Builders of bag palletizing cells keep asking us for the working end of their robot: a powered turning wrist with a fork gripper that takes one filled bag off a roller conveyor and lays it on the pallet. They have their own four-axis arm and will bolt ours to its end. Figure on 100 a year at a middle price. We're a milling and turning shop with no gear grinder, and 100 a year won't pay for dies or moulds.

A bag weighs up to 50 kg and is soft paper, 420 to 500 mm wide, up to 750 long and 125 to 150 thick. The width changes now and then, and an operator with hand tools can see to it. The rollers are 40 mm across at 82.5 mm pitch. The gaps are free from both sides to 130 mm below the roller tops, and the fork has to go in 60 mm below them because bags sag. It's indoors and very dusty. The wrist must turn 360° each way, and a quarter turn with a bag should take 0.6 s at most. The robot pulls 0.5 g up and 0.3 g sideways, and can stop at 1 g. The bag must stay held if air or power fails.

The arm ends in a level hinge hub: 104 mm spigot, twelve M10 on a 160 mm circle. Between wrist and gripper we need the standard tool flange, ISO 9409-1-160-6-M10, so customers can swap grippers. There's servo power, 24 V and air at 6 bar. Keep it under 150 kg empty, 1.25 m across with the fork open, and 1 m from the hinge axis to the lowest point the fork reaches.

## Design

**What the load asks**

1. A 50 kg bag weighs 491 N. Lifted at 0.5 g it weighs 736 N. In a 1 g sideways stop it also pushes 491 N against one side of the gripper. These cases size the grip; the quarter turn in 0.6 s sizes the wrist.

**How to hold a soft, dusty bag**

2. Side clamps would need 736 / (2 × 0.3) = 1,230 N on each side at a friction of 0.3, and a soft bag folds under that. Suction clogs with dust and lets go when power fails. I carry the bag from below, on tines between the rollers.

3. The tines could slide in straight, but that needs about 170 mm of linear guide on each side, in dust. I swing two combs instead, each on a shaft in two sealed 6006 bearings. The price is that the tips dip 40 mm below their closed level in mid-swing.

4. Each comb has eight tines at 82.5 mm pitch, one per roller gap. They are 14 mm stainless 304 rod, which leaves 14 mm to the roller on each side. At rest a tine carries 31 N of bag 133 mm out and 43 N of press force at its tip: 12.7 N m / 269 mm³ = 47 MPa at the bend, or about 76 on the inside of its tight curve, of 205 at yield.

5. Two bars come down on the bag. A guided cylinder of 40 mm bore gives 628 N at 5 bar, and the moving weight adds about 65 N. At a friction of 0.3 the bag then slides lengthwise only at 0.3 × (693 + 1,184) / 491 = 1.15 g. With a 32 mm bore it would slide at 0.87 g, short of the 1 g stop. The bars are 850 mm long and reach from 234 down to 109 mm above the tines.

**Keeping the combs shut**

6. At the widest setting bag and press ask 245 N × 0.103 m + 346 N × 0.17 m = 84 N m of each comb. With all of it on the tips it is 101 N m. A 1 g sideways stop adds 491 N × 0.243 m = 119 N m.

7. Air alone would need 203 N m / 0.129 m = 1,570 N of pull, so a 63 mm bore. The cylinder's axis lies only 31 mm above its plate, so that barrel would foul it, and it would still depend on air. I take a 40 mm bore with a sprung end lock. Air pulls with 633 N and the lock holds 860 N, so a shut comb holds 1,493 N × 0.129 m = 192 N m, of which 111 need no air. That is 11 short of the 203.

8. The cylinder lies flat and pulls a 130 mm lever; 100 mm of stroke gives 50° of swing. The lever's pin rises 34 mm on its arc, so the cylinder rocks 16° on a centre trunnion. At 1,493 N the 35 mm shaft sees about 30 MPa of bending at the lever's keyway.

**Setting the bag width**

9. A spindle or motor isn't worth its cost for a rare change. Each comb, with its cylinder, sits on a 12 mm base plate clamped under two slotted beams by four M8 screws. The plates slide 50 mm each, so the bag walls stand 464 to 564 mm apart. The screw tips stand in holes in the beams, so the slot ends are true stops.

**Turning without twisting the lines**

10. A motor on the wrist's axis would block the centre and force hoses into outside loops. I put the motor 133 mm to one side and use a hollow cycloidal reducer. A rotary union with slip ring, 48 mm across, stands in a 52 mm tube through its middle.

11. Gears of 45 and 88 teeth and a reducer of 32.54 make 63.6 in all. A 3,000 rpm motor then gives 283°/s. Its 9.5 N m gives about 480 N m at 80% efficiency; the reducer is rated at 490.

12. Gripper and bag, 126 kg at a gyration radius of about 0.28 m, come to 10 kg m². A quarter turn in 0.6 s needs 18 rad/s², so 180 N m at the tool. Rotor and gears add about 32 kg m² as seen from there, so the motor has to give about 750 N m of its 1,200 peak.

13. With no gear grinder, I hob the teeth in 42CrMo4 already tempered to 30 HRC, so no later quench warps them.

**Hanging it on the arm**

14. The housing is hollow-cast A356 aluminium. Twelve M10 at 30 kN hold 12 × 30,000 × 0.15 × 0.08 = 4,300 N m by friction. The hanging weight asks about 520 at rest.

15. The gripper's frame is an open-ended box of 18 mm aluminium plate, 500 × 436 × 220 mm, with the valves inside. The comb cylinders lie along the beams to keep it low. The press cylinder is 120 mm wide and hangs between two plates 124 mm apart, each notched at the top to clear the head of a mounting screw.

**Air and wiring**

16. The combs get 6 bar through a bistable valve, so a shut comb keeps its air at a stop. The press valve has a closed middle, and each branch has a check valve. For release with the air off, throttles carry vent buttons and the end locks a hand release.

17. Switches, sensor and coils plug into one distribution box, so one trunk cable and one 8 mm hose cross the wrist.

**Making, at 100 a year**

- Housing: sand cast with two cores and 1.5° of draft, heat treated, then machined.
- Output flange, cable tube, centring ring, pins and shafts: turned. The flange is 7075, the others C45.
- Gears: turned and finish-hobbed.
- Top and side plates, blocks, arms, levers and clevises: milled. Levers and clevises are C45, the rest 6061.
- Beams, press bars, tine bars, bridge, cross plate, angles and flats: sawn from stock sections; all but the press bars are drilled.
- Base plates, hangers, bag plates and cable guard: laser-cut. The union's torque stay is also bent.
- Tines: cut, bent and tapped.
- Bought: motor, reducer, union, cylinders, valves, regulator, bearings, seals, connectors and screws.

**Assembly and service**

1. Press the seal into the housing, screw the centre gear to the reducer and bolt the reducer in from below.
2. Fit flange and tube, then the union from below and its stay from above. Lower the motor in with its pinion.
3. On the bench, join top plate, angles, side plates, beams and hangers. Add press cylinder, air parts and press bars.
4. Build each base plate with cylinder, lever and shaft, and clamp it under the beams.
5. Key on the arms, then fit the tine bars with their tines, and the bag plates.
6. Bolt the gripper to the tool flange. Two of the six M10 are reached by the open ends and four from below.

To swap the gripper, undo the trunk plug, one push-in hose and those six screws.

**Check against the brief**

- 50 kg held at 0.5 g up and 0.3 g sideways: met. Bag and press ask up to 137 N m, an estimated 149 with the wrist at full speed, of 192. With all the load on the tips that becomes 174, and the comb's own sideways inertia adds about 5.
- 1 g stop while lowering: met, 148 N m of 192 even on the tips.
- 1 g sideways stop: missed. Bag and press ask 203 N m with a 150 mm bag and 209 with a 125 mm one, whose centre lies lower (226 if all the load is on the tips), of 192; the comb's own inertia adds to that and friction eases it. A comb can open and drop the bag, so each needs a sprung latch that holds it shut without air and is drawn by air, or by hand, to open. Its strength, with the comb's inertia and a safety factor, has to be worked out.
- 1 g stop along the bag: to be tested. At a friction of 0.3 the press holds the bag to 1.15 g. Below a friction of 0.26 the bag would still slide, so that has to be measured on dusty bags.
- Held without air or power: met at rest, 111 N m against 101 with all the load on the tips. A hard move asks up to about 180, so there it leans on air trapped by the check valve: to be tested. If that air escapes it's a miss, and a 1 g stop asks up to 226 with the comb's inertia on top, so the latch has to carry the whole load alone.
- Bag width: met. A 420 mm bag has 22 mm free on each side at the narrowest setting.
- Bag length: met, under 850 mm bars; the tines carry the middle 590 mm.
- Bag thickness: met. A 150 mm bag with the fork 60 mm down has 24 mm under the raised press. A bag that settles below 109 mm isn't pressed.
- Roller gaps: met. The tips reach 114 mm below the roller tops, of 130 free.
- Turning: 360° each way met; 0.6 s met on the estimated inertia.
- Width with the fork open: met, 1,096 mm of 1,250, over the cylinders.
- Hinge axis to lowest point: met, 897 mm of 1,000, in mid-swing.
- Mass: 136 kg of 150 estimated, to be weighed.
- Hub: met, a 104 mm bore and twelve M10 on 160 mm.
- Tool flange: missed. The six M10 on 160 mm and the 100 mm pilot are there, but the union stands 28 mm below the face, so a gripper with a closed centre won't go on. The union and its screw heads have to end above the face, unless the buyer can give every gripper an open centre like ours; that's still to be asked.
- Supplies: met, it runs on servo power, 24 V and air at 6 bar.
- Heavy dust: to be tested. The comb bearings are sealed, but the lever and trunnion bushes are open. The latches, too, have to drop fully home in it.
- Price: not costed; parts and shop hours have to be added up before release.

**Weak spots still open**

- The tip dip means a bag is let go at least 54 mm above the layer below. Beside a bag already laid, the fork has to open above that bag's top, so the drop grows to about 200 mm. That isn't laying it down. The buyer has yet to say whether bags and stack bear it; if not, the way the combs open must change.
- A comb swing that has begun when the robot stops runs to its end, in about 0.5 s. It could hit someone reaching in. Our fitting instructions must therefore forbid the first start in a cell until its gate locks by spring and a safety timer keeps it locked after a stop for twice the swing, as timed with the throttles set: about 1 s.
- The gears run at 14 m/s with unground teeth, so noise needs a test.
- The reducer's bearings see about 500 N m of tilt in a 1 g stop, to be confirmed with the supplier.

**Open points**

The model below is still without these:

- Comb latches: they hold up its release.
- A union that ends above the tool flange's face: needed unless the buyer can give every gripper an open centre.

design.py (build123d, millimetres) builds the pieces and their assembly, and ends with product, the parts list, where each made piece names the folder of its shop programs. Its other words: bodies: what moves as one, the first standing still; joins: how the copies of a body hold; joints: a tree, each at 0 in the pose drawn; stops: copies that meet at the end of a range; loops: pins that close a linkage; couples: gears, screws, belts and cables; cables: drawn only; order: each copy with the way it comes from, and how far; show: about six seconds of the product at work; stands: false if it is held, hung or bolted down; mounted: what a wall, door or bench holds; part_of: the larger machine; carries: the load of its use; yearly: how many are made in a year; spec: the ratings, loads, sizes and flows of such a product; drives: what moves each axis; tools: tool points with their payload; unit: two parts of one bought reducer or screw; tolerances: datums, sizes and fits that matter, by piece. Part 1 of 3:

FILE: design.py
"""Single-bag palletizing fork gripper on the wrist of its robot, with the combs open and the press up."""

import functools
import math

from build123d import *


# ---- Standard parts
PITCH = {3: 0.5, 4: 0.7, 6: 1, 8: 1.25, 10: 1.5}  # ISO 261 coarse
CLEAR = {3: 3.4, 4: 4.5, 6: 6.6, 8: 9, 10: 11}  # ISO 273 medium
TAP_DRILL = {3: 2.5, 4: 3.3, 6: 5, 8: 6.8, 10: 8.5}
CAP_HEAD = {3: (5.5, 2.5), 4: (7, 3), 6: (10, 5), 8: (13, 6), 10: (16, 8)}  # ISO 4762: head, key
BUTTON_HEAD = {4: (7.6, 2.2, 2.5), 6: (10.5, 3.3, 4), 8: (14, 4.4, 5)}  # ISO 7380: head, height, key
COUNTERBORE = {6: (11, 6.5), 8: (14, 8.5), 10: (17.5, 11)}  # diameter, depth
COUNTERSINK = 13.44  # ISO 10642 M6
WASHER = {6: (6.4, 12, 1.6), 8: (8.4, 16, 1.6)}  # ISO 7089
KEY = {8: (7, 4), 10: (8, 5)}  # DIN 6885 by width: height, depth in the shaft
HUB_KEYWAY = 3.3  # DIN 6885
CIRCLIP = {10: (9.6, 1, 3.3, 1.8, 1.5, 3, 2.4), 30: (28.6, 1.5, 5, 3.5, 2, 4, 4.2)}  # DIN 471: groove, thickness, lug, back, hole, lug width, gap
PORT, PORT_PITCH, PORT_DEPTH, PORT_DRILL = 9.73, 0.907, 8, 8.8  # G1/8
CORD, CORD_GROOVE = 2.5, (3.5, 2)  # O-ring cord; width and depth of its face groove
LEAD_IN = 0.5
FIT, PILOT_FIT = 0.02, 0.08  # a sliding seat's clearance, and a large pilot's, off the shaft

# ---- Box and beams
TOP = 615  # the tool flange, above the tips of the open tines
BOX_L, BOX_W, BOX_H, PLATE = 500, 436, 220, 18
CEILING, BOX_BOTTOM, INNER_Y = TOP - PLATE, TOP - BOX_H, BOX_W / 2 - PLATE
POCKET_X, POCKET_L, POCKET_W, POCKET_DEPTH, POCKET_R = 168, 130, 290, 12, 20  # lightening pockets under the top plate
PASSAGE = 60  # for the rotary union
PROFILE, PROFILE_R, SLOT, LIP, SLOT_DEPTH = 40, 3, 8.2, 4.5, 12.2  # 40 x 40, slot 8
SLOT_WIDE, SLOT_FLOOR, CORE_HOLE, CORNER_HOLE, CORNER_AT = 20.6, 11.6, 6.8, 5, 15.2
BEAM_L, BASE_T = 850, 12
DECK = BOX_BOTTOM + BASE_T
BEAM_Y, BEAM_Z = INNER_Y - PROFILE / 2, DECK + PROFILE / 2
BEAM_SCREWS, BEAM_COUNTERBORE = (-210, -160, -110, 110, 160, 210), 12.5  # from inside, into the side plates
ANGLE, ANGLE_T, ANGLE_L, ANGLE_GAUGE, ANGLE_SCREWS = 40, 5, 330, 24, (-150, -90, -30, 30, 90, 150)
BLIND_M6, EDGE_M6 = 12.5, 15  # thread depths in the faces and the edges of plates

# ---- Tool flange, ISO 9409-1-160-6-M10
MOUNT_PCD, MOUNT_PILOT, MOUNT_DOWEL, DOWEL_DEPTH = 160, 100, 10, 10.5
FLANGE_RECESS, PLATE_RECESS, RING_BORE = 6, 4, 88

# ---- Wrist housing; heights from its underside
HOUSING_Z = TOP + 48
PARTING, DRAFT = 50, 1.5  # the pattern parts at this x
SLOPE = math.tan(math.radians(DRAFT))
DRUM_R, DRUM_H, DRUM_FLAT, DRUM_BULGE, DRUM_BELLY = 131, 100, 120, 135, 36
MOTOR_X, PAD_Z, PAD_HALF, PAD_TIP, GEARBOX_Z = 133, 121, 82, 210, 36
EYE_Y, EYE_Z, EYE_R = 300, 204, 129
EYE_FACE, EYE_RIM, EYE_RECESS, EYE_FLOOR, EYE_BORE = 20, 125, 115, 30, 104
EYE_WEB, EYE_BACK_RECESS = 63, 114
# The arm's hub is piloted in the bore and bolted to a faced seat on the back of the web. Twelve M10 at 30 kN hold 4300 N m by friction;
# wrist, gripper and bag ask 520 at rest and 1000 in motion.
EYE_SEAT, EYE_SEAT_H, EYE_PCD, EYE_SCREWS, EYE_THREAD = 200, 2, 160, 12, 22
EYE_DOWEL, EYE_DOWEL_AT = 10, 106
NECK_LEFT, NECK_ROOT, NECK_EDGE = 28, 150, 6
NECK_FLARE = ((NECK_ROOT, 150), (130, 184), (107, 234), (95, 290), (90, 380))  # x, y of its far side
NECK_TOE, NECK_HEEL, NECK_LEAVES = 40, 226, (172, -58)  # y of its corners; angles at which it leaves the eye
THROAT_AT, THROAT_R = (68, 203), 104  # the hollow sweep from the drum's top up to the eye
NECK_WINDOW, NECK_WALL, DRUM_WALL = ((140, 20), (222, 20), (290, 63), (186, 120), (140, 110)), 14, 14  # into the hollow neck
NECK_HOLLOW = ((-44, (112, 42), (126, 42), (134, 60), (130, 94), (112, 94)),  # x and the corners of its section
               (-10, (100, 30), (142, 30), (162, 58), (148, 106), (100, 90)),
               (22, (68, 26), (170, 26), (204, 60), (172, 114), (68, 78)),
               (44, (68, 26), (184, 26), (222, 56), (178, 112), (68, 78)))
SHOULDER = ((-120, 108, 76, 104, 11), (-88, 121, 88, 108, 10), (-56, 138, 101, 114, 10), (-24, 161, 118, 125, 9), (4, 192, 134, 146, 8), (28, 232, 146, 186, 8), (50, 236, 148, 196, 7))  # x, back, brow, crest, underside
LUG_AT, LUG_R, LUG_H, LUG_FACE = (176, 246), 29, 112, 161  # its top is a radial face at this angle
STOP_AT, STOP_R, STOP_TIP = (158, 222), 15, -3
HORN_AT, HORN_R, HORN_TIP = (326, 44), (25, 19), 5
TEAR_R, TEAR_TIP, TEAR_Z, BOSS_R, BOSS_Z, MOUTH = 62, -116, 87, 45, 94, 63
SEAT_D, SEAT_Z, CHAMBER_R, CHAMBER_Z, PINION_ROOM = 224, 14, 112, (46, 78), 52
SEAL_OD, SEAL_W, SEAL_SEAT = 80, 8, 8.5
GUARD_T, GUARD_X, GUARD_Y, GUARD_R = 4, (-106, 170), (-190, -88), (50, 75)
GUARD_PCD, GUARD_ANGLES = 220, (246, 264, 282)
GEARBOX_TIP, CAST_FILLET = 192, 4
CASE_THREAD, MOTOR_THREAD, GUARD_THREAD = 21, 21, 13.5  # depths
# Semi-fluid grease, NLGI 00, goes in at the flange's rim, rises through reducer and gears, and leaves by the outlet, which also sets its level.
GREASE_OUTLET, PLUG_WALL = (GEARBOX_TIP, 0, 64), 10
INLET_ANGLE, INLET_Z, INLET_END, INLET_RISER = 50, 14, 43, 6  # in the flange
HARNESS_AT, HARNESS_SIZE, HARNESS_EARS, HARNESS_PITCH = (115, 56), (60, 60, 48), 76, 30
HARNESS_SOCKETS = (23, 17, 16, 14)  # M23 power and brake, M17 encoder, M16 signals, push-in air

# ---- Wrist drive
MOTOR, MOTOR_L, MOTOR_FLANGE, MOTOR_FLAT, MOTOR_NOTCH, MOTOR_CORNER = 160, 245, 12, 40, 51, 20
MOTOR_PCD, MOTOR_PILOT, MOTOR_SHAFT = 165, 130, 24  # IEC 60072 flange FF165
END_SCREW, END_THREAD, END_WASHER = 8, 19, (8.4, 28, 5)  # the shaft's centre hole, DIN 332-2 M8, and the washer that clamps the pinion
MOTOR_BORE_DEPTH, MOTOR_COLLAR, MOTOR_SHAFT_L, PAD_BACK = 8, 12, 50.5, MOTOR_X - MOTOR / 2
MODULE, PINION_TEETH, GEAR_TEETH, BACKLASH, PRESSURE_ANGLE = 2, 45, 88, 0.1, 20
GEAR_Z, GEAR_W, GEAR_WEB, GEAR_RIM, GEAR_BORE, GEAR_PCD = 54, 18, 10, 156, 72, 86
PINION_W, PINION_HUB, PINION_RECESS = 20, 48, (34, 16)
PINION_L = PAD_Z - MOTOR_COLLAR - GEAR_Z
MOTOR_KEY, MOTOR_KEY_Z, ROOT_FILLET, TOOTH_LEAD_IN = 8, -31, 0.8, 1.5
REDUCER_RATIO, CASE_D, CASE_T, CASE_PILOT, CASE_PCD = 32.54, 222, 22, 182, 204
OUTPUT_D, OUTPUT_PCD, OUTPUT_DROP, OUTPUT_HUB, OUTPUT_RING, OUTPUT_RECESS, SLEEVE_D = 176, 124, 40, 172, 100, (94, 3), 80
FLANGE_D, FLANGE_H, FLANGE_SKIRT, FLANGE_STEP = 250, 46, 232, 3
FLANGE_T = HOUSING_Z + SEAT_Z - OUTPUT_DROP - TOP
TUBE_OD, TUBE_ID, TUBE_SEAT, TUBE_PRESS, TUBE_COLLAR = 60, 52, 61, 0.1, (68, 4)  # its seat shuts the grease bath from below: pressed in with anaerobic sealant
TUBE_L = HOUSING_Z + BOSS_Z - 2 - TOP - FLANGE_RECESS

# ---- Rotary union in the cable tube, for air and 24 V; heights from the tool flange
UNION_D, UNION_Z, UNION_CAP, UNION_FLANGE, UNION_PCD, UNION_THREAD = 48, (-PLATE, 80, 100), 44, (86, 4), 78, 9.5
UNION_AIR, UNION_LEAD, UNION_GLAND, UNION_PLAY = (8, -3), (-7, 8), 10, 0.3
STAY_W, STAY_T, STAY_R, STAY_Y, STAY_DIP, STAY_CAP = 10, 3, 4, -16, 11, 1  # the stay keeps the union's upper half still
STAY_FOOT, STAY_FOOT_Y, STAY_PITCH, STAY_THREAD = (26, 14), -52, 14, 8.5
STAY_DROP = HOUSING_Z + BOSS_Z - TOP - UNION_Z[2] + STAY_DIP

# ---- Press
PRESS_X, PRESS_Z, PRESS_STROKE = 100, TOP - 337, 125
FLAT_L, STRIP_T, CROSS_W, BAR_SCREW_Y = 280, 12, 60, 16
CROSS_Z = PRESS_Z + PROFILE / 2 + STRIP_T
GUIDE_Z = CROSS_Z + STRIP_T
GUIDE_W, GUIDE_T, GUIDE_L, GUIDE_GAP, GUIDE_PLATE = 120, 54, 169, 10, 12  # guided cylinder
GUIDE_BORE, GUIDE_ROD, GUIDE_PITCH, GUIDE_SCREWS = 40, 20, 86, (104, 30)
GUIDE_FOOT = GUIDE_PLATE + GUIDE_GAP
GUIDE_HOLES = [(x, z) for x in (-26, 26) for z in (58, 153)]
GUIDE_PORTS = (GUIDE_FOOT + 10, GUIDE_FOOT + GUIDE_L - 8)
HANGER_X, HANGER_W, HANGER_BOTTOM, HANGER_SCREWS = 62, 250, TOP - 250, (-60, -15, 15, 60)
HANGER_NOTCH = (140, 14)  # centred on the hanger's top edge, so half its length is cut
BRIDGE_H, BRIDGE_SCREWS = 130, (20, 85)
BRIDGE_Y = -GUIDE_T / 2 - STRIP_T / 2

# ---- Pneumatics and wiring
# Most of it stands on the hangers, facing the open ends, and aside, so that a key reaches every mounting screw.
VALVE_Y, VALVE_Z, VALVE_SIZE, VALVE_HOLES = -95, TOP - 60, (80, 27, 18), ((-8, -9), (8, -9))
VALVE_OUTLETS, VALVE_EXHAUSTS, VALVE_PILOT, VALVE_COIL = (-9.5, 9.5), (-16, 16), 12, 26
FITTING_RISE, FITTING_REACH = 14, 21
VENT_BUTTON = (7, 12)  # on each throttle, opposite its tube: diameter and reach
WINDOW, WINDOW_Z, FEED_HOLE = (44, 30), TOP - 90, 16
HUB_Y, HUB_Z, HUB_SIZE, HUB_HOLES, HUB_COLUMNS, HUB_PITCH = 66, TOP - 140, (104, 44, 22), ((-47, 17), (47, -17)), 6, (15, 18)
PLUG_L, TRUNK_THREAD, TRUNK_PLUG_L = 24, (16, 0.75), 34
REGULATOR, REGULATOR_Z, REGULATOR_HOLES, GAUGE = 40, TOP - 45, ((-14, -14), (14, 14)), (26, 14)
REGULATOR_Y = VALVE_Y + FITTING_RISE + REGULATOR / 2
SADDLE_AT, CROSS_SADDLE_AT, SADDLE_SIZE, SADDLE_EAR = (290, 54), (148, -40), (14, 34, 14), (23, 3)  # they keep the hoses out of the lever's window
SENSOR_Z, SENSOR_SIZE, SENSOR_HOLES = TOP - 229, (20, 36, 16), ((0, -12), (0, 12))

# ---- Combs; sizes from the shaft's axis with the comb closed, x outward
SHAFT_X, SHAFT_Z, OPEN, WIDTH_TRAVEL = 270, BOX_BOTTOM - 53, 50, 50
BASE_L, BASE_WINDOW, BASE_WINDOW_W = 297, (168, 309), 54
BASE_GAP, BASE_CORNER = 1.5, 5  # its play to each side plate, and the corners that lead it in
CLAMP_X, CLAMP_WASHER = (150, 360), (8.4, 23, 4)  # the screws under the beams, on DIN 6340 washers
CLAMP_SOCKET, CLAMP_SOCKET_DEPTH = 8.5, 21  # each screw's tip stands 7 deep in a hole in the beam's core, so that a slack clamp can't slide
SHAFT_D, SHAFT_MID, SHAFT_L = 30, 35, 410  # a 6006 wants a shoulder of 34.6
SHAFT_SEAT = SHAFT_D + 0.015  # the upper limit of 30 k6, for the bearings' inner rings
BEARING_OD, BEARING_W, BEARING_DEPTH = 55, 13, 13.2  # 6006, tight on the shaft; its outer ring floats endwise in an H7 seat
BLOCK_Y, BLOCK_W, BLOCK_T, BLOCK_DROP, BLOCK_R, BLOCK_BORE = 142, 100, 32, 23, 35, 49
BLOCK_H = BOX_BOTTOM - SHAFT_Z
BLOCK_SCREW_X, BLOCK_GRIP, BLOCK_DOWEL_X, BLOCK_DOWEL, DOWEL_SLOT = 40, 29, 22, 6, 10
ARM_Y, ARM_T, ARM_R, ARM_KNEE, ARM_CROOK, ARM_FILLET = 165, 40, 40, (71, -36), -70, 25
BAR, BAR_L, BAR_X, BAR_Z, BAR_SCREW_PITCH = 30, 615, 30, -206, 20
TINE_D, TINE_HOLE, TINES, TINE_PITCH, TINE_TOP, TINE_LEVEL, TINE_LEG, TINE_BEND, TINE_CHAMFER = 14, 14.1, 8, 82.5, -121, -325, 200, 14, 2  # solution-annealed bright rod, h9, for the tight bend
TINE_Y = [(k - (TINES - 1) / 2) * TINE_PITCH for k in range(TINES)]
SHEET_T, SHEET_TOP, SHEET_BOTTOM, NOTCH, NOTCH_R, SHEET_SCREWS = 3, -120, -264, (45, 32), 8, (-132, -156)
HEAD_ROOM = 12  # the tines' screws bear on the bar, so the bag plate comes off alone
LEVER, LEVER_LEAN, LEVER_HUB, LEVER_EYE, LEVER_T, TONGUE_T, LEVER_STEP = 130, 42.5, 27, 11, 24, 14, (80, 94)
LEVER_KEY, LEVER_KEY_L, ARM_KEY, ARM_KEY_L, SET_SCREW = 10, 32, 8, 32, 8
ARM_END_THREAD, ARM_FACE_THREAD = 20.5, 19.5  # depths
PIN_X, PIN_Z = SHAFT_X - LEVER * math.sin(math.radians(LEVER_LEAN)), SHAFT_Z + LEVER * math.cos(math.radians(LEVER_LEAN))
PIN_D, PIN_L, PIN_PLAY, PIN_BUSH = 10, 37, 0.04, 12
CLEVIS, CLEVIS_NOSE, CLEVIS_BACK, CLEVIS_THROAT, CLEVIS_GAP, CLEVIS_CORNER = 30, 13, 46, 30, 14.6, 5
BUFFER_X, BUFFER = 335, 20

# ---- Comb cylinder, from its trunnion
TRUNNION_X, TRUNNION_D, TRUNNION_RING, TRUNNION_BUSH = 404, 12, 52, 14
BORE, STROKE, ROD_D, ROD_THREAD = 40, 100, 16, (14, 1.5)
BARREL_D, CAP_D, FRONT_CAP, REAR_CAP = 44, 46, (-48, -25), (108, 141)
NOSE = (-62, -73)
PORT_X, SWITCH_X, BAND, BAND_T = (-37, 126), (13, 98), 9, 0.7
REAR_BOSS, REAR_RECESS = (30, 3), (18, 2)
LOCK_CAP = (16, 3)  # under the rear cover: the end lock's sprung bolt drops behind the piston when the comb is shut, and opening air lifts it
SWITCH_BAR, SWITCH_NOSE, SWITCH_TAIL = (7, 6), 9.5, 26  # the reeds lie 2 behind the noses, one stroke apart
CHEEK_Y, CHEEK_T, CHEEK_W, CHEEK_R, CHEEK_SCREW_X = 27.5, 12, 38, 12, 12
CHEEK_H = PIN_Z - DECK

X, Y, Z = Vector(1, 0, 0), Vector(0, 1, 0), Vector(0, 0, 1)
UP = (Align.CENTER, Align.CENTER, Align.MIN)
BOTH = (1, -1)


def polar(r, angle, centre=(0, 0)):
    return centre[0] + r * math.cos(math.radians(angle)), centre[1] + r * math.sin(math.radians(angle))


def ring_of(pcd, count, first, z):
    return [(*polar(pcd / 2, first + 360 * k / count), z) for k in range(count)]


def facing(points, way):
    """Places at these points whose z runs along way."""
    return [Plane(p, z_dir=way).location for p in points]


def stud(points, way, d, length, mode=Mode.ADD):
    with Locations(*facing(points, way)):
        Cylinder(d / 2, length, align=UP, mode=mode)


def bore(points, way, d, depth, lead_in=0):
    stud(points, way, d, depth, Mode.SUBTRACT)
    if lead_in:
        with Locations(*facing(points, way)):
            Cone(d / 2 + lead_in, d / 2, lead_in, align=UP, mode=Mode.SUBTRACT)


def drill_depth(size, depth):
    """The full diameter of a blind thread's core hole runs this deep."""
    return depth + 1.8 * PITCH[size]


def tapped(points, way, size, depth):
    bore(points, way, size, depth)
    bore(points, way, TAP_DRILL[size], drill_depth(size, depth))


def counterbored(points, way, size, through, depth=None):
    bore(points, way, CLEAR[size], through)
    bore(points, way, COUNTERBORE[size][0], depth or COUNTERBORE[size][1])


def half_section(points):
    """The (radius, z) outline of a turned piece."""
    with BuildSketch(Plane.XZ) as section:
        Polygon(*points, align=None)
    return section.sketch


def round_corners(sketch, corners, radius):
    fillet([sketch.vertices().sort_by_distance(c)[0] for c in corners], radius)


def tangent_point(point, r, hand):
    """Where a line from the point touches the circle about the origin."""
    return polar(r, math.degrees(math.atan2(point[1], point[0]) + hand * math.acos(r / math.hypot(*point))))


# ---- Hole patterns, each in its own piece's coordinates
CASE_HOLES = ring_of(CASE_PCD, 8, 22.5, SEAT_Z)
MOTOR_HOLES = [(MOTOR_X + x, y, z) for x, y, z in ring_of(MOTOR_PCD, 4, 45, PAD_Z)]
GUARD_HOLES = [(*polar(GUARD_PCD / 2, a), DRUM_H) for a in GUARD_ANGLES]
HARNESS_HOLES = [(NECK_ROOT, HARNESS_AT[0], HARNESS_AT[1] + s * HARNESS_EARS / 2) for s in BOTH]
MOUNT_HOLES, OUTPUT_HOLES, DOWEL_HOLE = ring_of(MOUNT_PCD, 6, 0, 0), ring_of(OUTPUT_PCD, 9, 30, 0), (0, MOUNT_PCD / 2, 0)
EYE_HOLES = [(EYE_WEB, EYE_Y + y, EYE_Z + z) for y, z, _ in ring_of(EYE_PCD, EYE_SCREWS, 180 / EYE_SCREWS, 0)]
EYE_PIN_HOLE = (EYE_WEB, EYE_Y, EYE_Z + EYE_PCD / 2)
UNION_HOLES = ring_of(UNION_PCD, 4, 0, FLANGE_RECESS)
STAY_HOLES = [(s * STAY_PITCH / 2, STAY_FOOT_Y, BOSS_Z) for s in BOTH]
INLET_WAY = Vector(*polar(1, INLET_ANGLE))
GREASE_INLET, INLET_TOP = (*polar(FLANGE_D / 2, INLET_ANGLE), INLET_Z), (*polar(INLET_END, INLET_ANGLE), FLANGE_T)
INLET_L = FLANGE_D / 2 - INLET_END + INLET_RISER / 2
GEAR_HOLES = ring_of(GEAR_PCD, 6, 0, GEAR_WEB)
HANGER_HOLES = [(s * (HANGER_X + STRIP_T / 2), y, 0) for s in BOTH for y in HANGER_SCREWS]
CEILING_HOLES = [(x, s * (INNER_Y - ANGLE_GAUGE), -PLATE) for s in BOTH for x in ANGLE_SCREWS]
WALL_HOLES = [(x, 0, -ANGLE_GAUGE) for x in ANGLE_SCREWS] + [(x, 0, BEAM_Z - CEILING) for x in BEAM_SCREWS]
HANGER_H = CEILING - HANGER_BOTTOM
HANGER_BRIDGE = [(s * BRIDGE_Y, z) for s in BOTH for z in BRIDGE_SCREWS]
HANGER_VALVE = [(VALVE_Y + u, VALVE_Z - v - HANGER_BOTTOM) for u, v in VALVE_HOLES]
HANGER_M4 = [(HUB_Y + u, HUB_Z + v - HANGER_BOTTOM) for u, v in HUB_HOLES] + [(-REGULATOR_Y - u, REGULATOR_Z - v - HANGER_BOTTOM) for u, v in REGULATOR_HOLES]  # for either hand
HANGER_FEEDS = [(VALVE_Y, VALVE_Z + VALVE_SIZE[1] / 2 + FITTING_RISE - HANGER_BOTTOM), (-VALVE_Y, REGULATOR_Z - HANGER_BOTTOM)]
BRIDGE_TAPS = {6: [(x, GUIDE_Z + z - HANGER_BOTTOM) for x, z in GUIDE_HOLES],
               3: [(x, SENSOR_Z + z - HANGER_BOTTOM) for x, z in SENSOR_HOLES]}
CROSS_HOLES = [(a * GUIDE_SCREWS[0] / 2, b * GUIDE_SCREWS[1] / 2, 0) for a in BOTH for b in BOTH]
BAR_HOLES = [(a * PRESS_X, b * BAR_SCREW_Y, 0) for a in BOTH for b in BOTH]
BLOCK_MID = BLOCK_Y - BLOCK_T / 2
BLOCK_DOWEL_HOLES = [(s * BLOCK_DOWEL_X, -BLOCK_T / 2, BLOCK_H) for s in BOTH]
BASE_BLOCK_HOLES = [(SHAFT_X + a * BLOCK_SCREW_X, b * BLOCK_MID, 0) for b in BOTH for a in BOTH]
BASE_DOWEL_HOLES, BASE_DOWEL_SLOTS = ([(SHAFT_X + a * BLOCK_DOWEL_X, b * BLOCK_MID, 0) for b in BOTH] for a in BOTH)  # a hole and a slot for each block
BASE_CHEEK_HOLES = [(TRUNNION_X + a * CHEEK_SCREW_X, b * (CHEEK_Y + CHEEK_T / 2), 0) for b in BOTH for a in BOTH]
BASE_BUFFER_HOLES = [(BUFFER_X, b * ARM_Y, 0) for b in BOTH]
BASE_SADDLE_HOLES = [(x, b * y, 0) for x, y in ((SADDLE_AT[0], SADDLE_AT[1] + SADDLE_EAR[0]), (CROSS_SADDLE_AT[0] + SADDLE_EAR[0], CROSS_SADDLE_AT[1])) for b in BOTH]  # for either hand
BASE_CLAMPS = [(x, b * BEAM_Y, 0) for b in BOTH for x in CLAMP_X]
BASE_DOWEL, BASE_DOWEL_DEPTH, BLOCK_DOWEL_DEPTH = BLOCK_DOWEL + 2 * FIT, 8.5, 8
BAR_ARM_HOLES = [(0, a * ARM_Y + b * BAR_SCREW_PITCH / 2, -BAR / 2) for a in BOTH for b in BOTH]
TINE_HOLES, TINE_SCREW_HOLES = [(0, y, -BAR / 2) for y in TINE_Y], [(-BAR / 2, y, 0) for y in TINE_Y]
SHEET_HOLES = [(s * ARM_Y, z) for s in BOTH for z in SHEET_SCREWS]
LEVER_ANGLE = 90 - (OPEN - LEVER_LEAN)
LEVER_PIN = polar(LEVER, LEVER_ANGLE)


# ---- Wrist
def drum_plan(z, bulge):
    """The drum's outline at one height: round, flat on one side, and drawn out toward the motor."""
    corner = bulge - PARTING
    front, back = (-DRUM_FLAT, -12), (-DRUM_FLAT, 40)
    side = DRUM_R - 1
    with BuildLine(Plane.XY.offset(z)) as plan:
        ThreePointArc(front, polar(DRUM_R - 5, 228), (0, -side))
        Line((0, -side), (PARTING, -DRUM_R))
        ThreePointArc((PARTING, -DRUM_R), polar(bulge + (bulge - DRUM_R) * 2 + 5, -42), (bulge, corner - DRUM_R + 6))
        Line((bulge, corner - DRUM_R + 6), (bulge, DRUM_R - corner - 6))
        ThreePointArc((bulge, DRUM_R - corner - 6), polar(bulge + (bulge - DRUM_R) * 2 + 5, 42), (PARTING, DRUM_R))
        Line((PARTING, DRUM_R), (0, side))
        ThreePointArc((0, side), polar(DRUM_R - 3, 126), back)
        Line(back, front)
    return Face(plan.wire())


def pad_plan(z, half, tip, r):
    """The motor pad and the pinion's casing under it."""
    with BuildSketch(Plane.XY.offset(z)) as plan:
        Polygon((PAD_BACK, -half), (tip, 4 - half), (tip, half - 4), (PAD_BACK, half), align=None)
        fillet(plan.vertices().group_by(Axis.X)[-1], r)
    return plan.sketch.face()


def shoulder_section(x, back, brow, crest, under):
    """The buttress that runs from the drum's flat side up into the neck."""
    rise = crest - DRUM_H
    belly, heel = (back, 72 - 0.05 * rise), (back - 14 - 0.55 * rise, under)
    with BuildLine() as outline:
        Spline((brow, crest), (brow + (0.78 - 0.002 * rise) * (back - brow), crest - (0.25 + 0.0015 * rise) * (crest - belly[1])), belly, tangents=((1, 0), (0, -1)))
        Spline(belly, (back - 2 - 0.12 * rise, 30), heel, tangents=((0, -1), (-1, 0)))
        Polyline(heel, (NECK_TOE, under), (NECK_TOE, crest), (brow, crest))
    return Plane.YZ.offset(x) * Face(outline.wire())


def neck_outline():
    eye = (EYE_Y, EYE_Z)
    top, low = (polar(EYE_R, a, eye) for a in NECK_LEAVES)
    heel = (NECK_HEEL, low[1] - (low[0] - NECK_HEEL) * math.tan(math.radians(90 + NECK_LEAVES[1])))
    chest = polar(40, NECK_LEAVES[0] + 90, top)
    with BuildSketch(Plane.YZ.offset(PARTING)) as outline:
        with BuildLine():
            ThreePointArc(low, polar(EYE_R, 45, eye), top)
            Polyline(top, chest, (NECK_TOE, chest[1]), (NECK_TOE, heel[1]), heel, low)
        make_face()
        round_corners(outline, [heel], 40)
    return outline.sketch


def make_throat():
    reach = PARTING + DRUM_R
    with BuildPart() as throat:
        add(about_x(THROAT_AT, [(PARTING - reach, 0), (PARTING - reach, THROAT_R + SLOPE * reach), (PARTING, THROAT_R), (PARTING + reach, THROAT_R + SLOPE * reach), (PARTING + reach, 0)]))
        with Locations((PARTING, THROAT_AT[0], DRUM_H)):
            Box(2 * reach, THROAT_R, 2 * THROAT_R, align=(Align.CENTER, Align.MAX, Align.CENTER))
        split(bisect_by=Plane.XY.offset(DRUM_H))
    return throat.part


def make_neck():
    with BuildPart() as neck:
        extrude(neck_outline(), NECK_ROOT + 10 - PARTING, dir=X, taper=DRAFT)
        extrude(neck_outline(), PARTING - NECK_LEFT, dir=-X, taper=DRAFT)
        fillet([e for e in neck.edges().group_by(Axis.X)[0] if e.center().Y > THROAT_AT[0] + THROAT_R - 10], NECK_EDGE)
        with BuildSketch(Plane.XY.offset(-10)):  # the far side widens toward the motor
            with BuildLine():
                Spline(*NECK_FLARE, tangents=(Y, Y))
                Polyline(NECK_FLARE[-1], (NECK_FLARE[-1][0], 450), (200, 450), (200, 0), (NECK_ROOT, 0), NECK_FLARE[0])
            make_face()
        extrude(amount=400, mode=Mode.SUBTRACT)
        loft([shoulder_section(*row) for row in SHOULDER])
        add(make_throat(), mode=Mode.SUBTRACT)
    return neck.part


def make_lug():
    """The shield that carries the upper stop."""
    y, z = LUG_AT
    with BuildPart() as lug:
        with BuildSketch(Plane.YZ.offset(PARTING)):
            with BuildLine():
                Polyline((y + 4, z - LUG_H), (y, z - LUG_H), (y, z + 20), (y + LUG_R, z + 20), (y + LUG_R, z))
                Spline((y + LUG_R, z), (y + 0.85 * LUG_R, z - 0.6 * LUG_H), (y + 4, z - LUG_H), tangents=((0, -1), (-1, -0.6)))
            make_face()
        revolve(axis=Axis((PARTING, y, 0), Z))
        with BuildSketch(Plane.YZ.offset(PARTING), mode=Mode.PRIVATE) as below:
            Polygon(polar(2 * EYE_R, LUG_FACE, (EYE_Y, EYE_Z)), (0, 0), (EYE_Y, EYE_Z), align=None)
        add(Part() + [extrude(below.sketch, 2 * LUG_R, dir=s * X, taper=DRAFT, mode=Mode.PRIVATE) for s in BOTH], mode=Mode.INTERSECT)
    return lug.part


def about_x(at, outline):
    """A boss turned about a line along x, from (x, radius) points."""
    with BuildPart() as boss:
        with BuildSketch(Plane.XY.offset(at[1])):
            Polygon(*[(x, at[0] + r) for x, r in outline], align=None)
        revolve(axis=Axis((0, *at), X))
    return boss.part


def teardrop(z):
    with BuildSketch(Plane.XY.offset(z)) as drop:
        with BuildLine():
            front, back = (tangent_point((TEAR_TIP - 30, 0), TEAR_R, hand) for hand in BOTH)
            ThreePointArc(front, (TEAR_R, 0), back)
            Polyline(back, (TEAR_TIP - 30, 0), front)
        make_face()
        round_corners(drop, [(TEAR_TIP - 30, 0)], 24)
        with Locations((PAD_BACK + 1, 0)):  # it ends at the motor pad
            Rectangle(TEAR_R, 2 * TEAR_R, align=(Align.MIN, Align.CENTER), mode=Mode.SUBTRACT)
        fillet(drop.vertices().group_by(Axis.X)[-1], 12)
    return drop.sketch


@functools.cache
def housing_skin():
    """The outside of the wrist casting, with the recess that the pattern draws."""
    with BuildPart() as skin:
        loft([drum_plan(0, DRUM_R - 2), drum_plan(DRUM_BELLY, DRUM_BULGE), drum_plan(DRUM_H, DRUM_BULGE)], ruled=True)
        loft([pad_plan(GEARBOX_Z, 62, GEARBOX_TIP, 45), pad_plan(CHAMBER_Z[1] - 8, 68, GEARBOX_TIP, 45), pad_plan(DRUM_H - 2, PAD_HALF - 2, PAD_TIP - 6, 12), pad_plan(PAD_Z, PAD_HALF, PAD_TIP, 8)], ruled=True)
        add(make_neck())
        add(make_lug())
        add(about_x(STOP_AT, [(STOP_TIP, 0), (STOP_TIP, STOP_R - 1), (STOP_TIP + 1, STOP_R), (PARTING, STOP_R + SLOPE * (PARTING - STOP_TIP)), (PARTING, 0)]))
        with BuildSketch(Plane.YZ.offset(PARTING), mode=Mode.PRIVATE) as web:  # the lower stop and its web
            SlotCenterPoint((HORN_AT[0] - 10, HORN_AT[1] + 20), HORN_AT, 2 * HORN_R[0] + 2)
        extrude(web.sketch, 30, dir=X, taper=5)
        extrude(web.sketch, 4, dir=-X, taper=5)
        add(about_x(HORN_AT, [(HORN_TIP, 0), (HORN_TIP, HORN_R[1] - 6), (HORN_TIP + 1.5, HORN_R[1] - 2.5), (HORN_TIP + 6, HORN_R[1]), (PARTING, HORN_R[0]), (PARTING, 0)]))
        add(about_x((EYE_Y, EYE_Z), [(EYE_FACE, 0), (EYE_FACE, EYE_RIM), (NECK_LEFT + 1, EYE_RIM + 0.5), (NECK_LEFT + 1, 0)]))
        floor = EYE_WEB - EYE_SEAT_H
        add(about_x((EYE_Y, EYE_Z), [(EYE_WEB, 0), (EYE_WEB, EYE_SEAT / 2), (floor, EYE_SEAT / 2 + EYE_SEAT_H), (floor, EYE_BACK_RECESS - 6), (floor + 5, EYE_BACK_RECESS - 1),
                                     (NECK_ROOT, EYE_BACK_RECESS + 2), (NECK_ROOT, 0)]), mode=Mode.SUBTRACT)
    return skin.part


@functools.cache
def housing_hollows():
    """What the core leaves as cast: gear chamber, pinion chamber and the teardrop recess round the cable tube."""
    low, high = CHAMBER_Z
    with BuildPart() as chamber:
        stud([(0, 0, low)], Z, 2 * CHAMBER_R, high - low)
        fillet(chamber.edges().filter_by(GeomType.CIRCLE), CAST_FILLET)
        with BuildPart() as pinion_room:
            stud([(MOTOR_X, 0, low)], Z, 2 * PINION_ROOM, PAD_Z + 10 - low)
            fillet(pinion_room.edges().group_by(Axis.Z)[0], CAST_FILLET - 1)
    with BuildPart() as recess:
        extrude(teardrop(TEAR_Z), 60, dir=Z, taper=-DRAFT)
        with Locations((0, 0, TEAR_Z)):
            Cone(BOSS_R + 1, BOSS_R, BOSS_Z - TEAR_Z, align=UP, mode=Mode.SUBTRACT)
        fillet(recess.edges().group_by(Axis.Z)[0], CAST_FILLET - 1)
        with Locations((0, STAY_FOOT_Y, TEAR_Z)):  # a pad for the torque stay
            Box(STAY_FOOT[0] + 6, 2 * STAY_FOOT[1], BOSS_Z - TEAR_Z, align=UP, mode=Mode.SUBTRACT)
    return chamber.part, recess.part


def rounded_section(x, corners, r):
    with BuildSketch(Plane.YZ.offset(x)) as section:
        Polygon(*corners, align=None)
        fillet(section.vertices(), r)
    return section.sketch


@functools.cache
def neck_hollows():
    """The room inside shoulder and neck, and the window in the far side through which its core is held."""
    last = (NECK_ROOT - 20, *NECK_HOLLOW[-1][1:])
    with BuildPart() as room:
        loft([rounded_section(x, corners, 6) for x, *corners in (*NECK_HOLLOW, last)], ruled=True)
        bore([(0, 0, 0)], Z, 2 * (CHAMBER_R + DRUM_WALL), EYE_Z)
    with BuildPart() as window:
        extrude(rounded_section(NECK_LEFT + NECK_WALL, NECK_WINDOW, 12), NECK_ROOT + 10, dir=X, taper=DRAFT)
    return room.part, window.part


def make_wrist_housing():
    with BuildPart() as housing:
        add(housing_skin())
        add(housing_hollows(), mode=Mode.SUBTRACT)
        add(neck_hollows(), mode=Mode.SUBTRACT)
        bore([(0, 0, 0)], Z, SEAT_D, SEAT_Z)
        bore([(0, 0, SEAT_Z)], Z, CASE_PILOT, CHAMBER_Z[0] - SEAT_Z + 1, LEAD_IN)
        bore([(0, 0, CHAMBER_Z[1])], Z, SEAL_OD, SEAL_SEAT, LEAD_IN)
        bore([(0, 0, CHAMBER_Z[1])], Z, MOUTH, BOSS_Z)
        tapped(CASE_HOLES, Z, 10, CASE_THREAD)
        bore([(MOTOR_X, 0, PAD_Z)], -Z, MOTOR_PILOT, MOTOR_BORE_DEPTH, LEAD_IN)
        tapped(MOTOR_HOLES, -Z, 10, MOTOR_THREAD)
        tapped(GUARD_HOLES, -Z, 6, GUARD_THREAD)
        tapped(STAY_HOLES, -Z, 4, STAY_THREAD)
        bore([(EYE_FACE, EYE_Y, EYE_Z)], X, 2 * EYE_RECESS, EYE_FLOOR - EYE_FACE, LEAD_IN)  # the hinge's cover sits here
        bore([(EYE_FLOOR, EYE_Y, EYE_Z - EYE_DOWEL_AT)], X, EYE_DOWEL, DOWEL_DEPTH)
        bore([(EYE_FLOOR, EYE_Y, EYE_Z)], X, EYE_BORE, EYE_WEB - EYE_FLOOR, LEAD_IN)
        bore([(EYE_WEB, EYE_Y, EYE_Z)], -X, EYE_BORE, LEAD_IN, LEAD_IN)
        tapped(EYE_HOLES, -X, 10, EYE_THREAD)
        bore([EYE_PIN_HOLE], -X, EYE_DOWEL, DOWEL_DEPTH)
        tapped(HARNESS_HOLES, -X, 6, BLIND_M6)
        bore([GREASE_OUTLET], -X, PORT, PLUG_WALL)
    return housing.part


def make_output_flange():
    c, pilot = LEAD_IN, OUTPUT_D / 2
    floor, collar = FLANGE_T + FLANGE_STEP, FLANGE_RECESS + TUBE_COLLAR[1]
    with BuildPart() as flange:
        add(revolve(half_section([
            (MOUNT_PILOT / 2 + c, 0), (FLANGE_D / 2 - 1, 0), (FLANGE_D / 2, 1), (FLANGE_D / 2, FLANGE_H - c), (FLANGE_D / 2 - c, FLANGE_H),
            (FLANGE_SKIRT / 2, FLANGE_H), (FLANGE_SKIRT / 2, floor), (pilot + c, floor), (pilot, floor - c), (pilot, FLANGE_T),
            (TUBE_SEAT / 2, FLANGE_T), (TUBE_SEAT / 2, collar + c), (TUBE_SEAT / 2 + c, collar), (TUBE_COLLAR[0] / 2 + 1, collar), (TUBE_COLLAR[0] / 2 + 1, FLANGE_RECESS),
            (MOUNT_PILOT / 2, FLANGE_RECESS), (MOUNT_PILOT / 2, c)]), Axis.Z, mode=Mode.PRIVATE))
        bore(MOUNT_HOLES, Z, 10, FLANGE_T)
        counterbored(OUTPUT_HOLES, Z, 10, FLANGE_T)
        bore([DOWEL_HOLE], Z, MOUNT_DOWEL, FLANGE_T)
        tapped(UNION_HOLES, Z, 4, UNION_THREAD)
        bore([GREASE_INLET], -INLET_WAY, PORT_DRILL, INLET_L)
        with Locations(*facing([Vector(GREASE_INLET) - INLET_WAY * INLET_L], -INLET_WAY)):  # the drill's point
            Cone(PORT_DRILL / 2, 0, 0.3 * PORT_DRILL, align=UP, mode=Mode.SUBTRACT)
        bore([GREASE_INLET], -INLET_WAY, PORT, PLUG_WALL)
        bore([INLET_TOP], -Z, INLET_RISER, FLANGE_T - INLET_Z)
    return flange.part


def tube_outline():
    """From the collar to the mouth; the seal's lip climbs the long chamfer."""
    collar, high = TUBE_COLLAR
    seat, seat_end = (TUBE_SEAT + TUBE_PRESS) / 2, FLANGE_T - FLANGE_RECESS
    return [(collar / 2 - LEAD_IN, 0), (collar / 2, LEAD_IN), (collar / 2, high), (seat, high), (seat, seat_end - 2), (TUBE_OD / 2, seat_end), (TUBE_OD / 2, TUBE_L - 4), (TUBE_OD / 2 - 1.5, TUBE_L)]


def make_cable_tube():
    r = TUBE_ID / 2
    with BuildPart() as tube:
        revolve(half_section([*tube_outline(), (r + 1, TUBE_L), (r, TUBE_L - 1), (r, 1), (r + 1, 0)]), Axis.Z)
    return tube.part


RING_H = FLANGE_RECESS + PLATE_RECESS - 0.2


def make_centring_ring():
    with BuildPart() as ring:
        stud([(0, 0, 0)], Z, MOUNT_PILOT - PILOT_FIT, RING_H)
        bore([(0, 0, 0)], Z, RING_BORE, RING_H)
        chamfer(ring.edges().filter_by(GeomType.CIRCLE), LEAD_IN)
    return ring.part


def gear_outline(teeth):
    """An involute wheel with a tooth on +x."""
    pitch = MODULE * teeth / 2
    base, root, tip = pitch * math.cos(math.radians(PRESSURE_ANGLE)), pitch - 1.25 * MODULE, pitch + MODULE
    involute = lambda r: math.degrees(math.tan(a := math.acos(min(base / r, 1))) - a)
    half = lambda r: math.degrees((math.pi * MODULE - 2 * BACKLASH) / 4 / pitch) + involute(pitch) - involute(r)
    with BuildLine() as tooth:
        for s in BOTH:
            ThreePointArc(*[polar(r, s * half(r)) for r in (root, pitch, tip)])
        Line(polar(tip, -half(tip)), polar(tip, half(tip)))
        Line(polar(root, half(root)), polar(root, 360 / teeth - half(root)))
    return Face(Wire([edge.rotate(Axis.Z, 360 * k / teeth) for k in range(teeth) for edge in tooth.edges()]))


def circle_at(part, d, z):
    return part.edges().filter_by(lambda e: e.is_closed).sort_by_distance((d / 2, 0, z))[0]


def tooth_lead_in(teeth, z, way):
    """Chamfers the ends of the teeth at z, where they slide into mesh; the teeth run on along way."""
    tip, c = MODULE * (teeth + 2) / 2, TOOTH_LEAD_IN
    revolve(half_section([(tip - c - 1, z - way), (tip + 1, z - way), (tip + 1, z + way * (c + 1))]), Axis.Z, mode=Mode.SUBTRACT)


def make_centre_gear():
    with BuildPart() as gear:
        extrude(gear_outline(GEAR_TEETH), GEAR_W, dir=Z)
        tooth_lead_in(GEAR_TEETH, GEAR_W, -1)
        bore([(0, 0, GEAR_WEB)], Z, GEAR_RIM, GEAR_W)
        fillet(circle_at(gear, GEAR_RIM, GEAR_WEB), ROOT_FILLET)
        bore([(0, 0, 0)], Z, GEAR_BORE, GEAR_WEB, LEAD_IN)
        bore(GEAR_HOLES, -Z, CLEAR[6], GEAR_WEB)
    return gear.part


def make_pinion():
    with BuildPart() as pinion:
        extrude(gear_outline(PINION_TEETH), PINION_W, dir=Z)
        tooth_lead_in(PINION_TEETH, 0, 1)
        stud([(0, 0, 0)], Z, PINION_HUB, PINION_L)
        chamfer(pinion.edges().group_by(Axis.Z)[-1], 1)
        bore([(0, 0, 0)], Z, *PINION_RECESS)
        fillet([circle_at(pinion, PINION_HUB, PINION_W), circle_at(pinion, *PINION_RECESS)], ROOT_FILLET)
        bore([(0, 0, PINION_L)], -Z, MOTOR_SHAFT, PINION_L, LEAD_IN)
        with Locations((0, 0, PINION_RECESS[1])):
            Box(MOTOR_SHAFT / 2 + HUB_KEYWAY, MOTOR_KEY, PINION_L, align=(Align.MIN, Align.CENTER, Align.MIN), mode=Mode.SUBTRACT)
    return pinion.part


def guard_outline():
    (x0, x1), (y0, y1) = GUARD_X, GUARD_Y
    with BuildSketch() as guard:
        Polygon((x0, y0), (x1, y0), (x1, y1), (x0, y1), align=None)
        round_corners(guard, [(x0, y0), (x0, y1)], GUARD_R[0])
        round_corners(guard, [(x1, y0)], GUARD_R[1])
        round_corners(guard, [(x1, y1)], 4)
        with Locations(*[p[:2] for p in GUARD_HOLES]):
            Circle(CLEAR[6] / 2, mode=Mode.SUBTRACT)
    return guard.sketch


def make_cable_guard():
    with BuildPart() as guard:
        extrude(guard_outline(), GUARD_T)
    return guard.part


def stay_outline(end):
    """The foot, and the strip as far as y = end."""
    with BuildSketch() as stay:
        with Locations((0, STAY_FOOT_Y)):
            RectangleRounded(*STAY_FOOT, 3)
            Rectangle(STAY_W, end - STAY_FOOT_Y, align=(Align.CENTER, Align.MIN))
        with Locations(*[p[:2] for p in STAY_HOLES]):
            Circle(CLEAR[4] / 2, mode=Mode.SUBTRACT)
    return stay.sketch


STAY_BEND_Y = STAY_Y - STAY_T - STAY_R


def make_torque_stay():
    """Its foot lies on z = 0; the leg hangs down the cable tube into the union's notch."""
    with BuildPart() as stay:
        extrude(stay_outline(STAY_BEND_Y), STAY_T)
        revolve(stay.faces().sort_by(Axis.Y)[-1], Axis((0, STAY_BEND_Y, -STAY_R), -X), 90)
        extrude(stay.faces().sort_by(Axis.Z)[0], STAY_DROP - STAY_R, dir=-Z)
    return stay.part


# ---- Frame
def pocket_outlines():
    with BuildSketch() as pockets:
        with Locations((POCKET_X, 0), (-POCKET_X, 0)):
            RectangleRounded(POCKET_L, POCKET_W, POCKET_R)
    return pockets.sketch


def make_top_plate():
    with BuildPart() as plate:
        Box(BOX_L, BOX_W, PLATE, align=(Align.CENTER, Align.CENTER, Align.MAX))
        extrude(Plane.XY.offset(-PLATE) * pocket_outlines(), POCKET_DEPTH, dir=Z, mode=Mode.SUBTRACT)
        bore([(0, 0, 0)], -Z, MOUNT_PILOT, PLATE_RECESS, LEAD_IN)
        bore([(0, 0, -PLATE)], Z, PASSAGE, PLATE, 1)
        bore(MOUNT_HOLES, -Z, CLEAR[10], PLATE)
        bore([DOWEL_HOLE], -Z, MOUNT_DOWEL, DOWEL_DEPTH)
        counterbored(HANGER_HOLES, -Z, 6, PLATE)
        tapped(CEILING_HOLES, Z, 6, BLIND_M6)
    return plate.part


def make_side_plate():
    """Its inner face lies on y = 0 and its top edge on z = 0."""
    with BuildPart() as plate:
        Box(BOX_L, PLATE, BOX_H - PLATE, align=(Align.CENTER, Align.MIN, Align.MAX))
        tapped(WALL_HOLES, Y, 6, BLIND_M6)
    return plate.part


def make_corner_angle():
    """Joins top plate and side plate from inside."""
    with BuildPart() as angle:
        with BuildSketch(Plane.YZ):
            Polygon((0, 0), (ANGLE, 0), (ANGLE, ANGLE_T), (ANGLE_T, ANGLE_T), (ANGLE_T, ANGLE), (0, ANGLE), align=None)
        extrude(amount=ANGLE_L / 2, both=True)
        bore([(x, ANGLE_GAUGE, 0) for x in ANGLE_SCREWS], Z, CLEAR[6], ANGLE_T)
        bore([(x, 0, ANGLE_GAUGE) for x in ANGLE_SCREWS], Y, CLEAR[6], ANGLE_T)
    return angle.part


@functools.cache
def profile_section():
    face, lip, floor = PROFILE / 2, PROFILE / 2 - LIP, PROFILE / 2 - SLOT_DEPTH
    flank = [(face, SLOT / 2), (lip, SLOT / 2), (lip, SLOT_WIDE / 2), (floor + (SLOT_WIDE - SLOT_FLOOR) / 2, SLOT_WIDE / 2), (floor, SLOT_FLOOR / 2)]
    with BuildSketch() as section:
        RectangleRounded(PROFILE, PROFILE, PROFILE_R)
        with PolarLocations(0, 4):
            Polygon(*flank, *[(u, -v) for u, v in reversed(flank)], align=None, mode=Mode.SUBTRACT)
        Circle(CORE_HOLE / 2, mode=Mode.SUBTRACT)
        with GridLocations(2 * CORNER_AT, 2 * CORNER_AT, 2, 2):
            Circle(CORNER_HOLE / 2, mode=Mode.SUBTRACT)
    return section.sketch


def make_press_bar():
    with BuildPart() as bar:
        extrude(Plane.YZ * profile_section(), BEAM_L / 2, both=True)
    return bar.part


BEAM_HOLES = [(x, -PROFILE / 2, 0) for x in BEAM_SCREWS]
BEAM_SOCKETS = [(x, 0, -PROFILE / 2) for x in sorted(s * x for s in BOTH for x in CLAMP_X)]


def make_beam():
    with BuildPart() as beam:
        extrude(Plane.YZ * profile_section(), BEAM_L / 2, both=True)
        bore(BEAM_HOLES, Y, BEAM_COUNTERBORE, SLOT_DEPTH)
        bore(BEAM_HOLES, Y, CLEAR[6], PROFILE)
        bore(BEAM_SOCKETS, Z, CLAMP_SOCKET, CLAMP_SOCKET_DEPTH)
    return beam.part


def hanger_outline():
    with BuildSketch() as hanger:
        Rectangle(HANGER_W, HANGER_H, align=(Align.CENTER, Align.MIN))
        fillet(hanger.vertices().group_by(Axis.Y)[0], 6)
        with Locations(*[(s * VALVE_Y, WINDOW_Z - HANGER_BOTTOM) for s in BOTH]):  # for the hoses
            SlotOverall(*WINDOW, mode=Mode.SUBTRACT)
        with Locations((0, HANGER_H)):  # a mounting screw's head passes here
            SlotOverall(*HANGER_NOTCH, rotation=90, mode=Mode.SUBTRACT)
    return hanger.sketch


def make_hanger():
    """Lies flat, with its outer face up and its lower edge on y = 0."""
    outer = lambda points: [(*p, STRIP_T) for p in points]
    with BuildPart() as hanger:
        extrude(hanger_outline(), STRIP_T)
        bore(outer(HANGER_FEEDS), -Z, FEED_HOLE, STRIP_T)
        bore(outer(HANGER_BRIDGE), -Z, CLEAR[6], STRIP_T)
        bore(outer(HANGER_VALVE), -Z, 3, STRIP_T)
        bore(outer(HANGER_M4), -Z, 4, STRIP_T)
        tapped([(x, HANGER_H, STRIP_T / 2) for x in HANGER_SCREWS], -Y, 6, EDGE_M6)
    return hanger.part


def make_bridge():
    """Stands between the hangers and carries the press cylinder."""
    with BuildPart() as bridge:
        Box(2 * HANGER_X, STRIP_T, BRIDGE_H, align=UP)
        for size, points in BRIDGE_TAPS.items():
            bore([(x, -STRIP_T / 2, z) for x, z in points], Y, size, STRIP_T)
        for s in BOTH:
            tapped([(s * HANGER_X, 0, z) for z in BRIDGE_SCREWS], -s * X, 6, EDGE_M6)
    return bridge.part


CROSS_L = 2 * PRESS_X + PROFILE


def make_cross_plate():
    """Joins both press bars to the cylinder."""
    with BuildPart() as plate:
        Box(CROSS_L, CROSS_W, STRIP_T, align=UP)
        bore(CROSS_HOLES + BAR_HOLES, Z, CLEAR[8], STRIP_T)
    return plate.part


def make_press_flat():
    with BuildPart() as flat:
        Box(PROFILE, FLAT_L, STRIP_T, align=UP)
        bore([(0, s * BAR_SCREW_Y, 0) for s in BOTH], Z, CLEAR[8], STRIP_T)
    return flat.part


# ---- Comb carriage
def base_outline():
    with BuildSketch() as base:
        with Locations(((BEAM_L - BASE_L) / 2, 0)):
            Rectangle(BASE_L, 2 * (INNER_Y - BASE_GAP))
        fillet(base.vertices().group_by(Axis.X)[0], BASE_CORNER)
        with Locations((sum(BASE_WINDOW) / 2, 0)):
            RectangleRounded(BASE_WINDOW[1] - BASE_WINDOW[0], BASE_WINDOW_W, 3, mode=Mode.SUBTRACT)
        with Locations(*[(x + WIDTH_TRAVEL / 2, y) for x, y, _ in BASE_CLAMPS]):
            SlotOverall(WIDTH_TRAVEL + 8.2, CLEAR[8], mode=Mode.SUBTRACT)  # the ends of these slots stop the width setting
    return base.sketch


def dowel_slots():
    with BuildSketch() as slots:
        with Locations(*BASE_DOWEL_SLOTS):
            SlotOverall(DOWEL_SLOT, BASE_DOWEL)
    return slots.sketch

def make_base_plate():
    with BuildPart() as plate:
        extrude(base_outline(), BASE_T)
        bore(BASE_BLOCK_HOLES, Z, 8, BASE_T)
        bore(BASE_BUFFER_HOLES, Z, 6, BASE_T)
        bore(BASE_SADDLE_HOLES, Z, 4, BASE_T)
        bore(BASE_DOWEL_HOLES, Z, BASE_DOWEL, BASE_DOWEL_DEPTH, LEAD_IN)
        extrude(dowel_slots(), BASE_DOWEL_DEPTH, dir=Z, mode=Mode.SUBTRACT)
        bore(BASE_CHEEK_HOLES, Z, CLEAR[6], BASE_T, (COUNTERSINK - CLEAR[6]) / 2)
    return plate.part


def block_outline():
    waist = math.sqrt(BLOCK_R**2 - BLOCK_DROP**2)
    with BuildSketch() as block:
        with Locations((0, -BLOCK_DROP)):
            Rectangle(BLOCK_W, BLOCK_H + BLOCK_DROP, align=(Align.CENTER, Align.MIN))
        Circle(BLOCK_R)
        round_corners(block, [(s * waist, -BLOCK_DROP) for s in BOTH], 9)
    return block.sketch


def make_bearing_block():
    """The bearing's side lies on y = 0."""
    with BuildPart() as block:
        extrude(Plane.XZ * block_outline(), BLOCK_T, dir=-Y)
        bore([(0, 0, 0)], -Y, BEARING_OD, BEARING_DEPTH, LEAD_IN)
        bore([(0, 0, 0)], -Y, BLOCK_BORE, BLOCK_T)
        counterbored([(s * BLOCK_SCREW_X, -BLOCK_T / 2, -BLOCK_DROP) for s in BOTH], Z, 8, BLOCK_H + BLOCK_DROP, BLOCK_H + BLOCK_DROP - BLOCK_GRIP)
        bore(BLOCK_DOWEL_HOLES, -Z, BLOCK_DOWEL, BLOCK_DOWEL_DEPTH)
    return block.part


def cheek_outline():
    shoulder = (CHEEK_W / 2, 22 - CHEEK_H)
    x, z = tangent_point(shoulder, CHEEK_R, 1)
    with BuildSketch() as cheek:
        with BuildLine():
            Polyline((-x, z), (-shoulder[0], shoulder[1]), (-CHEEK_W / 2, -CHEEK_H), (CHEEK_W / 2, -CHEEK_H), shoulder, (x, z))
            ThreePointArc((x, z), (0, CHEEK_R), (-x, z))
        make_face()
    return cheek.sketch


def make_trunnion_block():
    """Lets the cylinder follow the lever's arc."""
    with BuildPart() as block:
        extrude(Plane.XZ * cheek_outline(), CHEEK_T, dir=Y)
        bore([(0, 0, 0)], Y, TRUNNION_BUSH, CHEEK_T, LEAD_IN)
        tapped([(s * CHEEK_SCREW_X, CHEEK_T / 2, -CHEEK_H) for s in BOTH], Z, 6, EDGE_M6)
    return block.part


def clevis_outline():
    h, c = CLEVIS / 2, CLEVIS_CORNER
    with BuildSketch() as clevis:
        Polygon((CLEVIS_BACK, -h), (CLEVIS_BACK, h), (c - CLEVIS_NOSE, h), (-CLEVIS_NOSE, h - c), (-CLEVIS_NOSE, c - h), (c - CLEVIS_NOSE, -h), align=None)
    return clevis.sketch


def make_clevis():
    with BuildPart() as clevis:
        extrude(Plane.XZ * clevis_outline(), CLEVIS / 2, both=True)
        with Locations((CLEVIS_THROAT, 0, 0)):
            Box(2 * CLEVIS, CLEVIS_GAP, CLEVIS, align=(Align.MAX, Align.CENTER, Align.CENTER), mode=Mode.SUBTRACT)
        bore([(0, CLEVIS / 2, 0)], -Y, PIN_D, CLEVIS, LEAD_IN)
        bore([(CLEVIS_BACK, 0, 0)], -X, ROD_THREAD[0], CLEVIS_BACK - CLEVIS_THROAT)
    return clevis.part


PIN_GROOVE = CLEVIS / 2 + 0.1


def make_clevis_pin():
    groove, thick = CIRCLIP[PIN_D][:2]
    with BuildPart() as pin:
        Cylinder((PIN_D - PIN_PLAY) / 2, PIN_L)
        chamfer(pin.edges().filter_by(GeomType.CIRCLE), LEAD_IN)
        with Locations(*[(0, 0, s * (PIN_GROOVE + (thick + 0.1) / 2)) for s in BOTH]):
            Cylinder(PIN_D, thick + 0.1, mode=Mode.SUBTRACT)
            Cylinder(groove / 2, thick + 0.1)
    return pin.part


# ---- Comb
SHAFT_SHOULDER = BLOCK_Y - BEARING_W
SHAFT_KEYWAYS = [(0, LEVER_KEY, LEVER_KEY_L, SHAFT_MID / 2), *[(s * ARM_Y, ARM_KEY, ARM_KEY_L, SHAFT_D / 2) for s in BOTH]]  # y, width, length, crown


def make_comb_shaft():
    groove, thick = CIRCLIP[SHAFT_D][:2]
    end, mid, seat = (SHAFT_D - FIT) / 2, SHAFT_MID / 2 - FIT, SHAFT_SEAT / 2
    half = [(mid, SHAFT_SHOULDER), (seat, SHAFT_SHOULDER), (seat, BLOCK_Y), (groove / 2, BLOCK_Y), (groove / 2, BLOCK_Y + thick + 0.1),
            (end, BLOCK_Y + thick + 0.1), (end, SHAFT_L / 2 - 1), (end - 1, SHAFT_L / 2), (0, SHAFT_L / 2)]
    with BuildPart() as shaft:
        with BuildSketch():
            Polygon(*half, *[(r, -y) for r, y in reversed(half)], align=None)
        revolve(axis=Axis.Y)
        for y, width, length, crown in SHAFT_KEYWAYS:
            with BuildSketch(Plane.XY.offset(crown - KEY[width][1])):
                with Locations((0, y)):
                    SlotOverall(length, width, rotation=90)
            extrude(amount=width, mode=Mode.SUBTRACT)
    return shaft.part


def keyed_bore(d, width, thick):
    bore([(0, thick / 2, 0)], -Y, d, thick, LEAD_IN)
    bore([(0, -thick / 2, 0)], Y, d, LEAD_IN, LEAD_IN)
    Box(width, thick, d / 2 + HUB_KEYWAY, align=UP, mode=Mode.SUBTRACT)


def lever_outline():
    """Drawn along +x, then stood up; a shoulder keeps it clear of the clevis."""
    lean = math.degrees(math.asin((LEVER_HUB - LEVER_EYE) / LEVER))
    hub, eye = polar(LEVER_HUB, 90 - lean), polar(LEVER_EYE, 90 - lean, (LEVER, 0))
    shoulder, throat = (LEVER_STEP[0], -LEVER_HUB), (LEVER_STEP[1], -LEVER_EYE)
    with BuildSketch() as lever:
        with BuildLine():
            Polyline((0, -LEVER_HUB), shoulder, throat, (LEVER, -LEVER_EYE))
            ThreePointArc((LEVER, -LEVER_EYE), (LEVER + LEVER_EYE, 0), eye)
            Line(eye, hub)
            ThreePointArc(hub, (-LEVER_HUB, 0), (0, -LEVER_HUB))
        make_face()
        round_corners(lever, [shoulder, throat], 8)
    return Rot(0, 0, LEVER_ANGLE) * lever.sketch


def make_lever():
    with BuildPart() as lever:
        extrude(Plane.XZ * lever_outline(), LEVER_T / 2, both=True)
        with BuildSketch(*[Plane.XZ.offset(s * (LEVER_T + TONGUE_T) / 4) for s in BOTH]):  # the tongue that enters the clevis
            with Locations(Rot(0, 0, LEVER_ANGLE) * Pos(LEVER_STEP[0], 0)):
                Rectangle(LEVER, LEVER, align=(Align.MIN, Align.CENTER))
        extrude(amount=(LEVER_T - TONGUE_T) / 4, both=True, mode=Mode.SUBTRACT)
        keyed_bore(SHAFT_MID, LEVER_KEY, LEVER_T)
        bore([(LEVER_PIN[0], TONGUE_T / 2, LEVER_PIN[1])], -Y, PIN_BUSH, TONGUE_T, LEAD_IN)
        bore([(0, 0, 0)], -Z, SET_SCREW, LEVER_HUB)
    return lever.part


ARM_END, ARM_INNER = BAR_Z + BAR / 2, BAR_X - BAR / 2
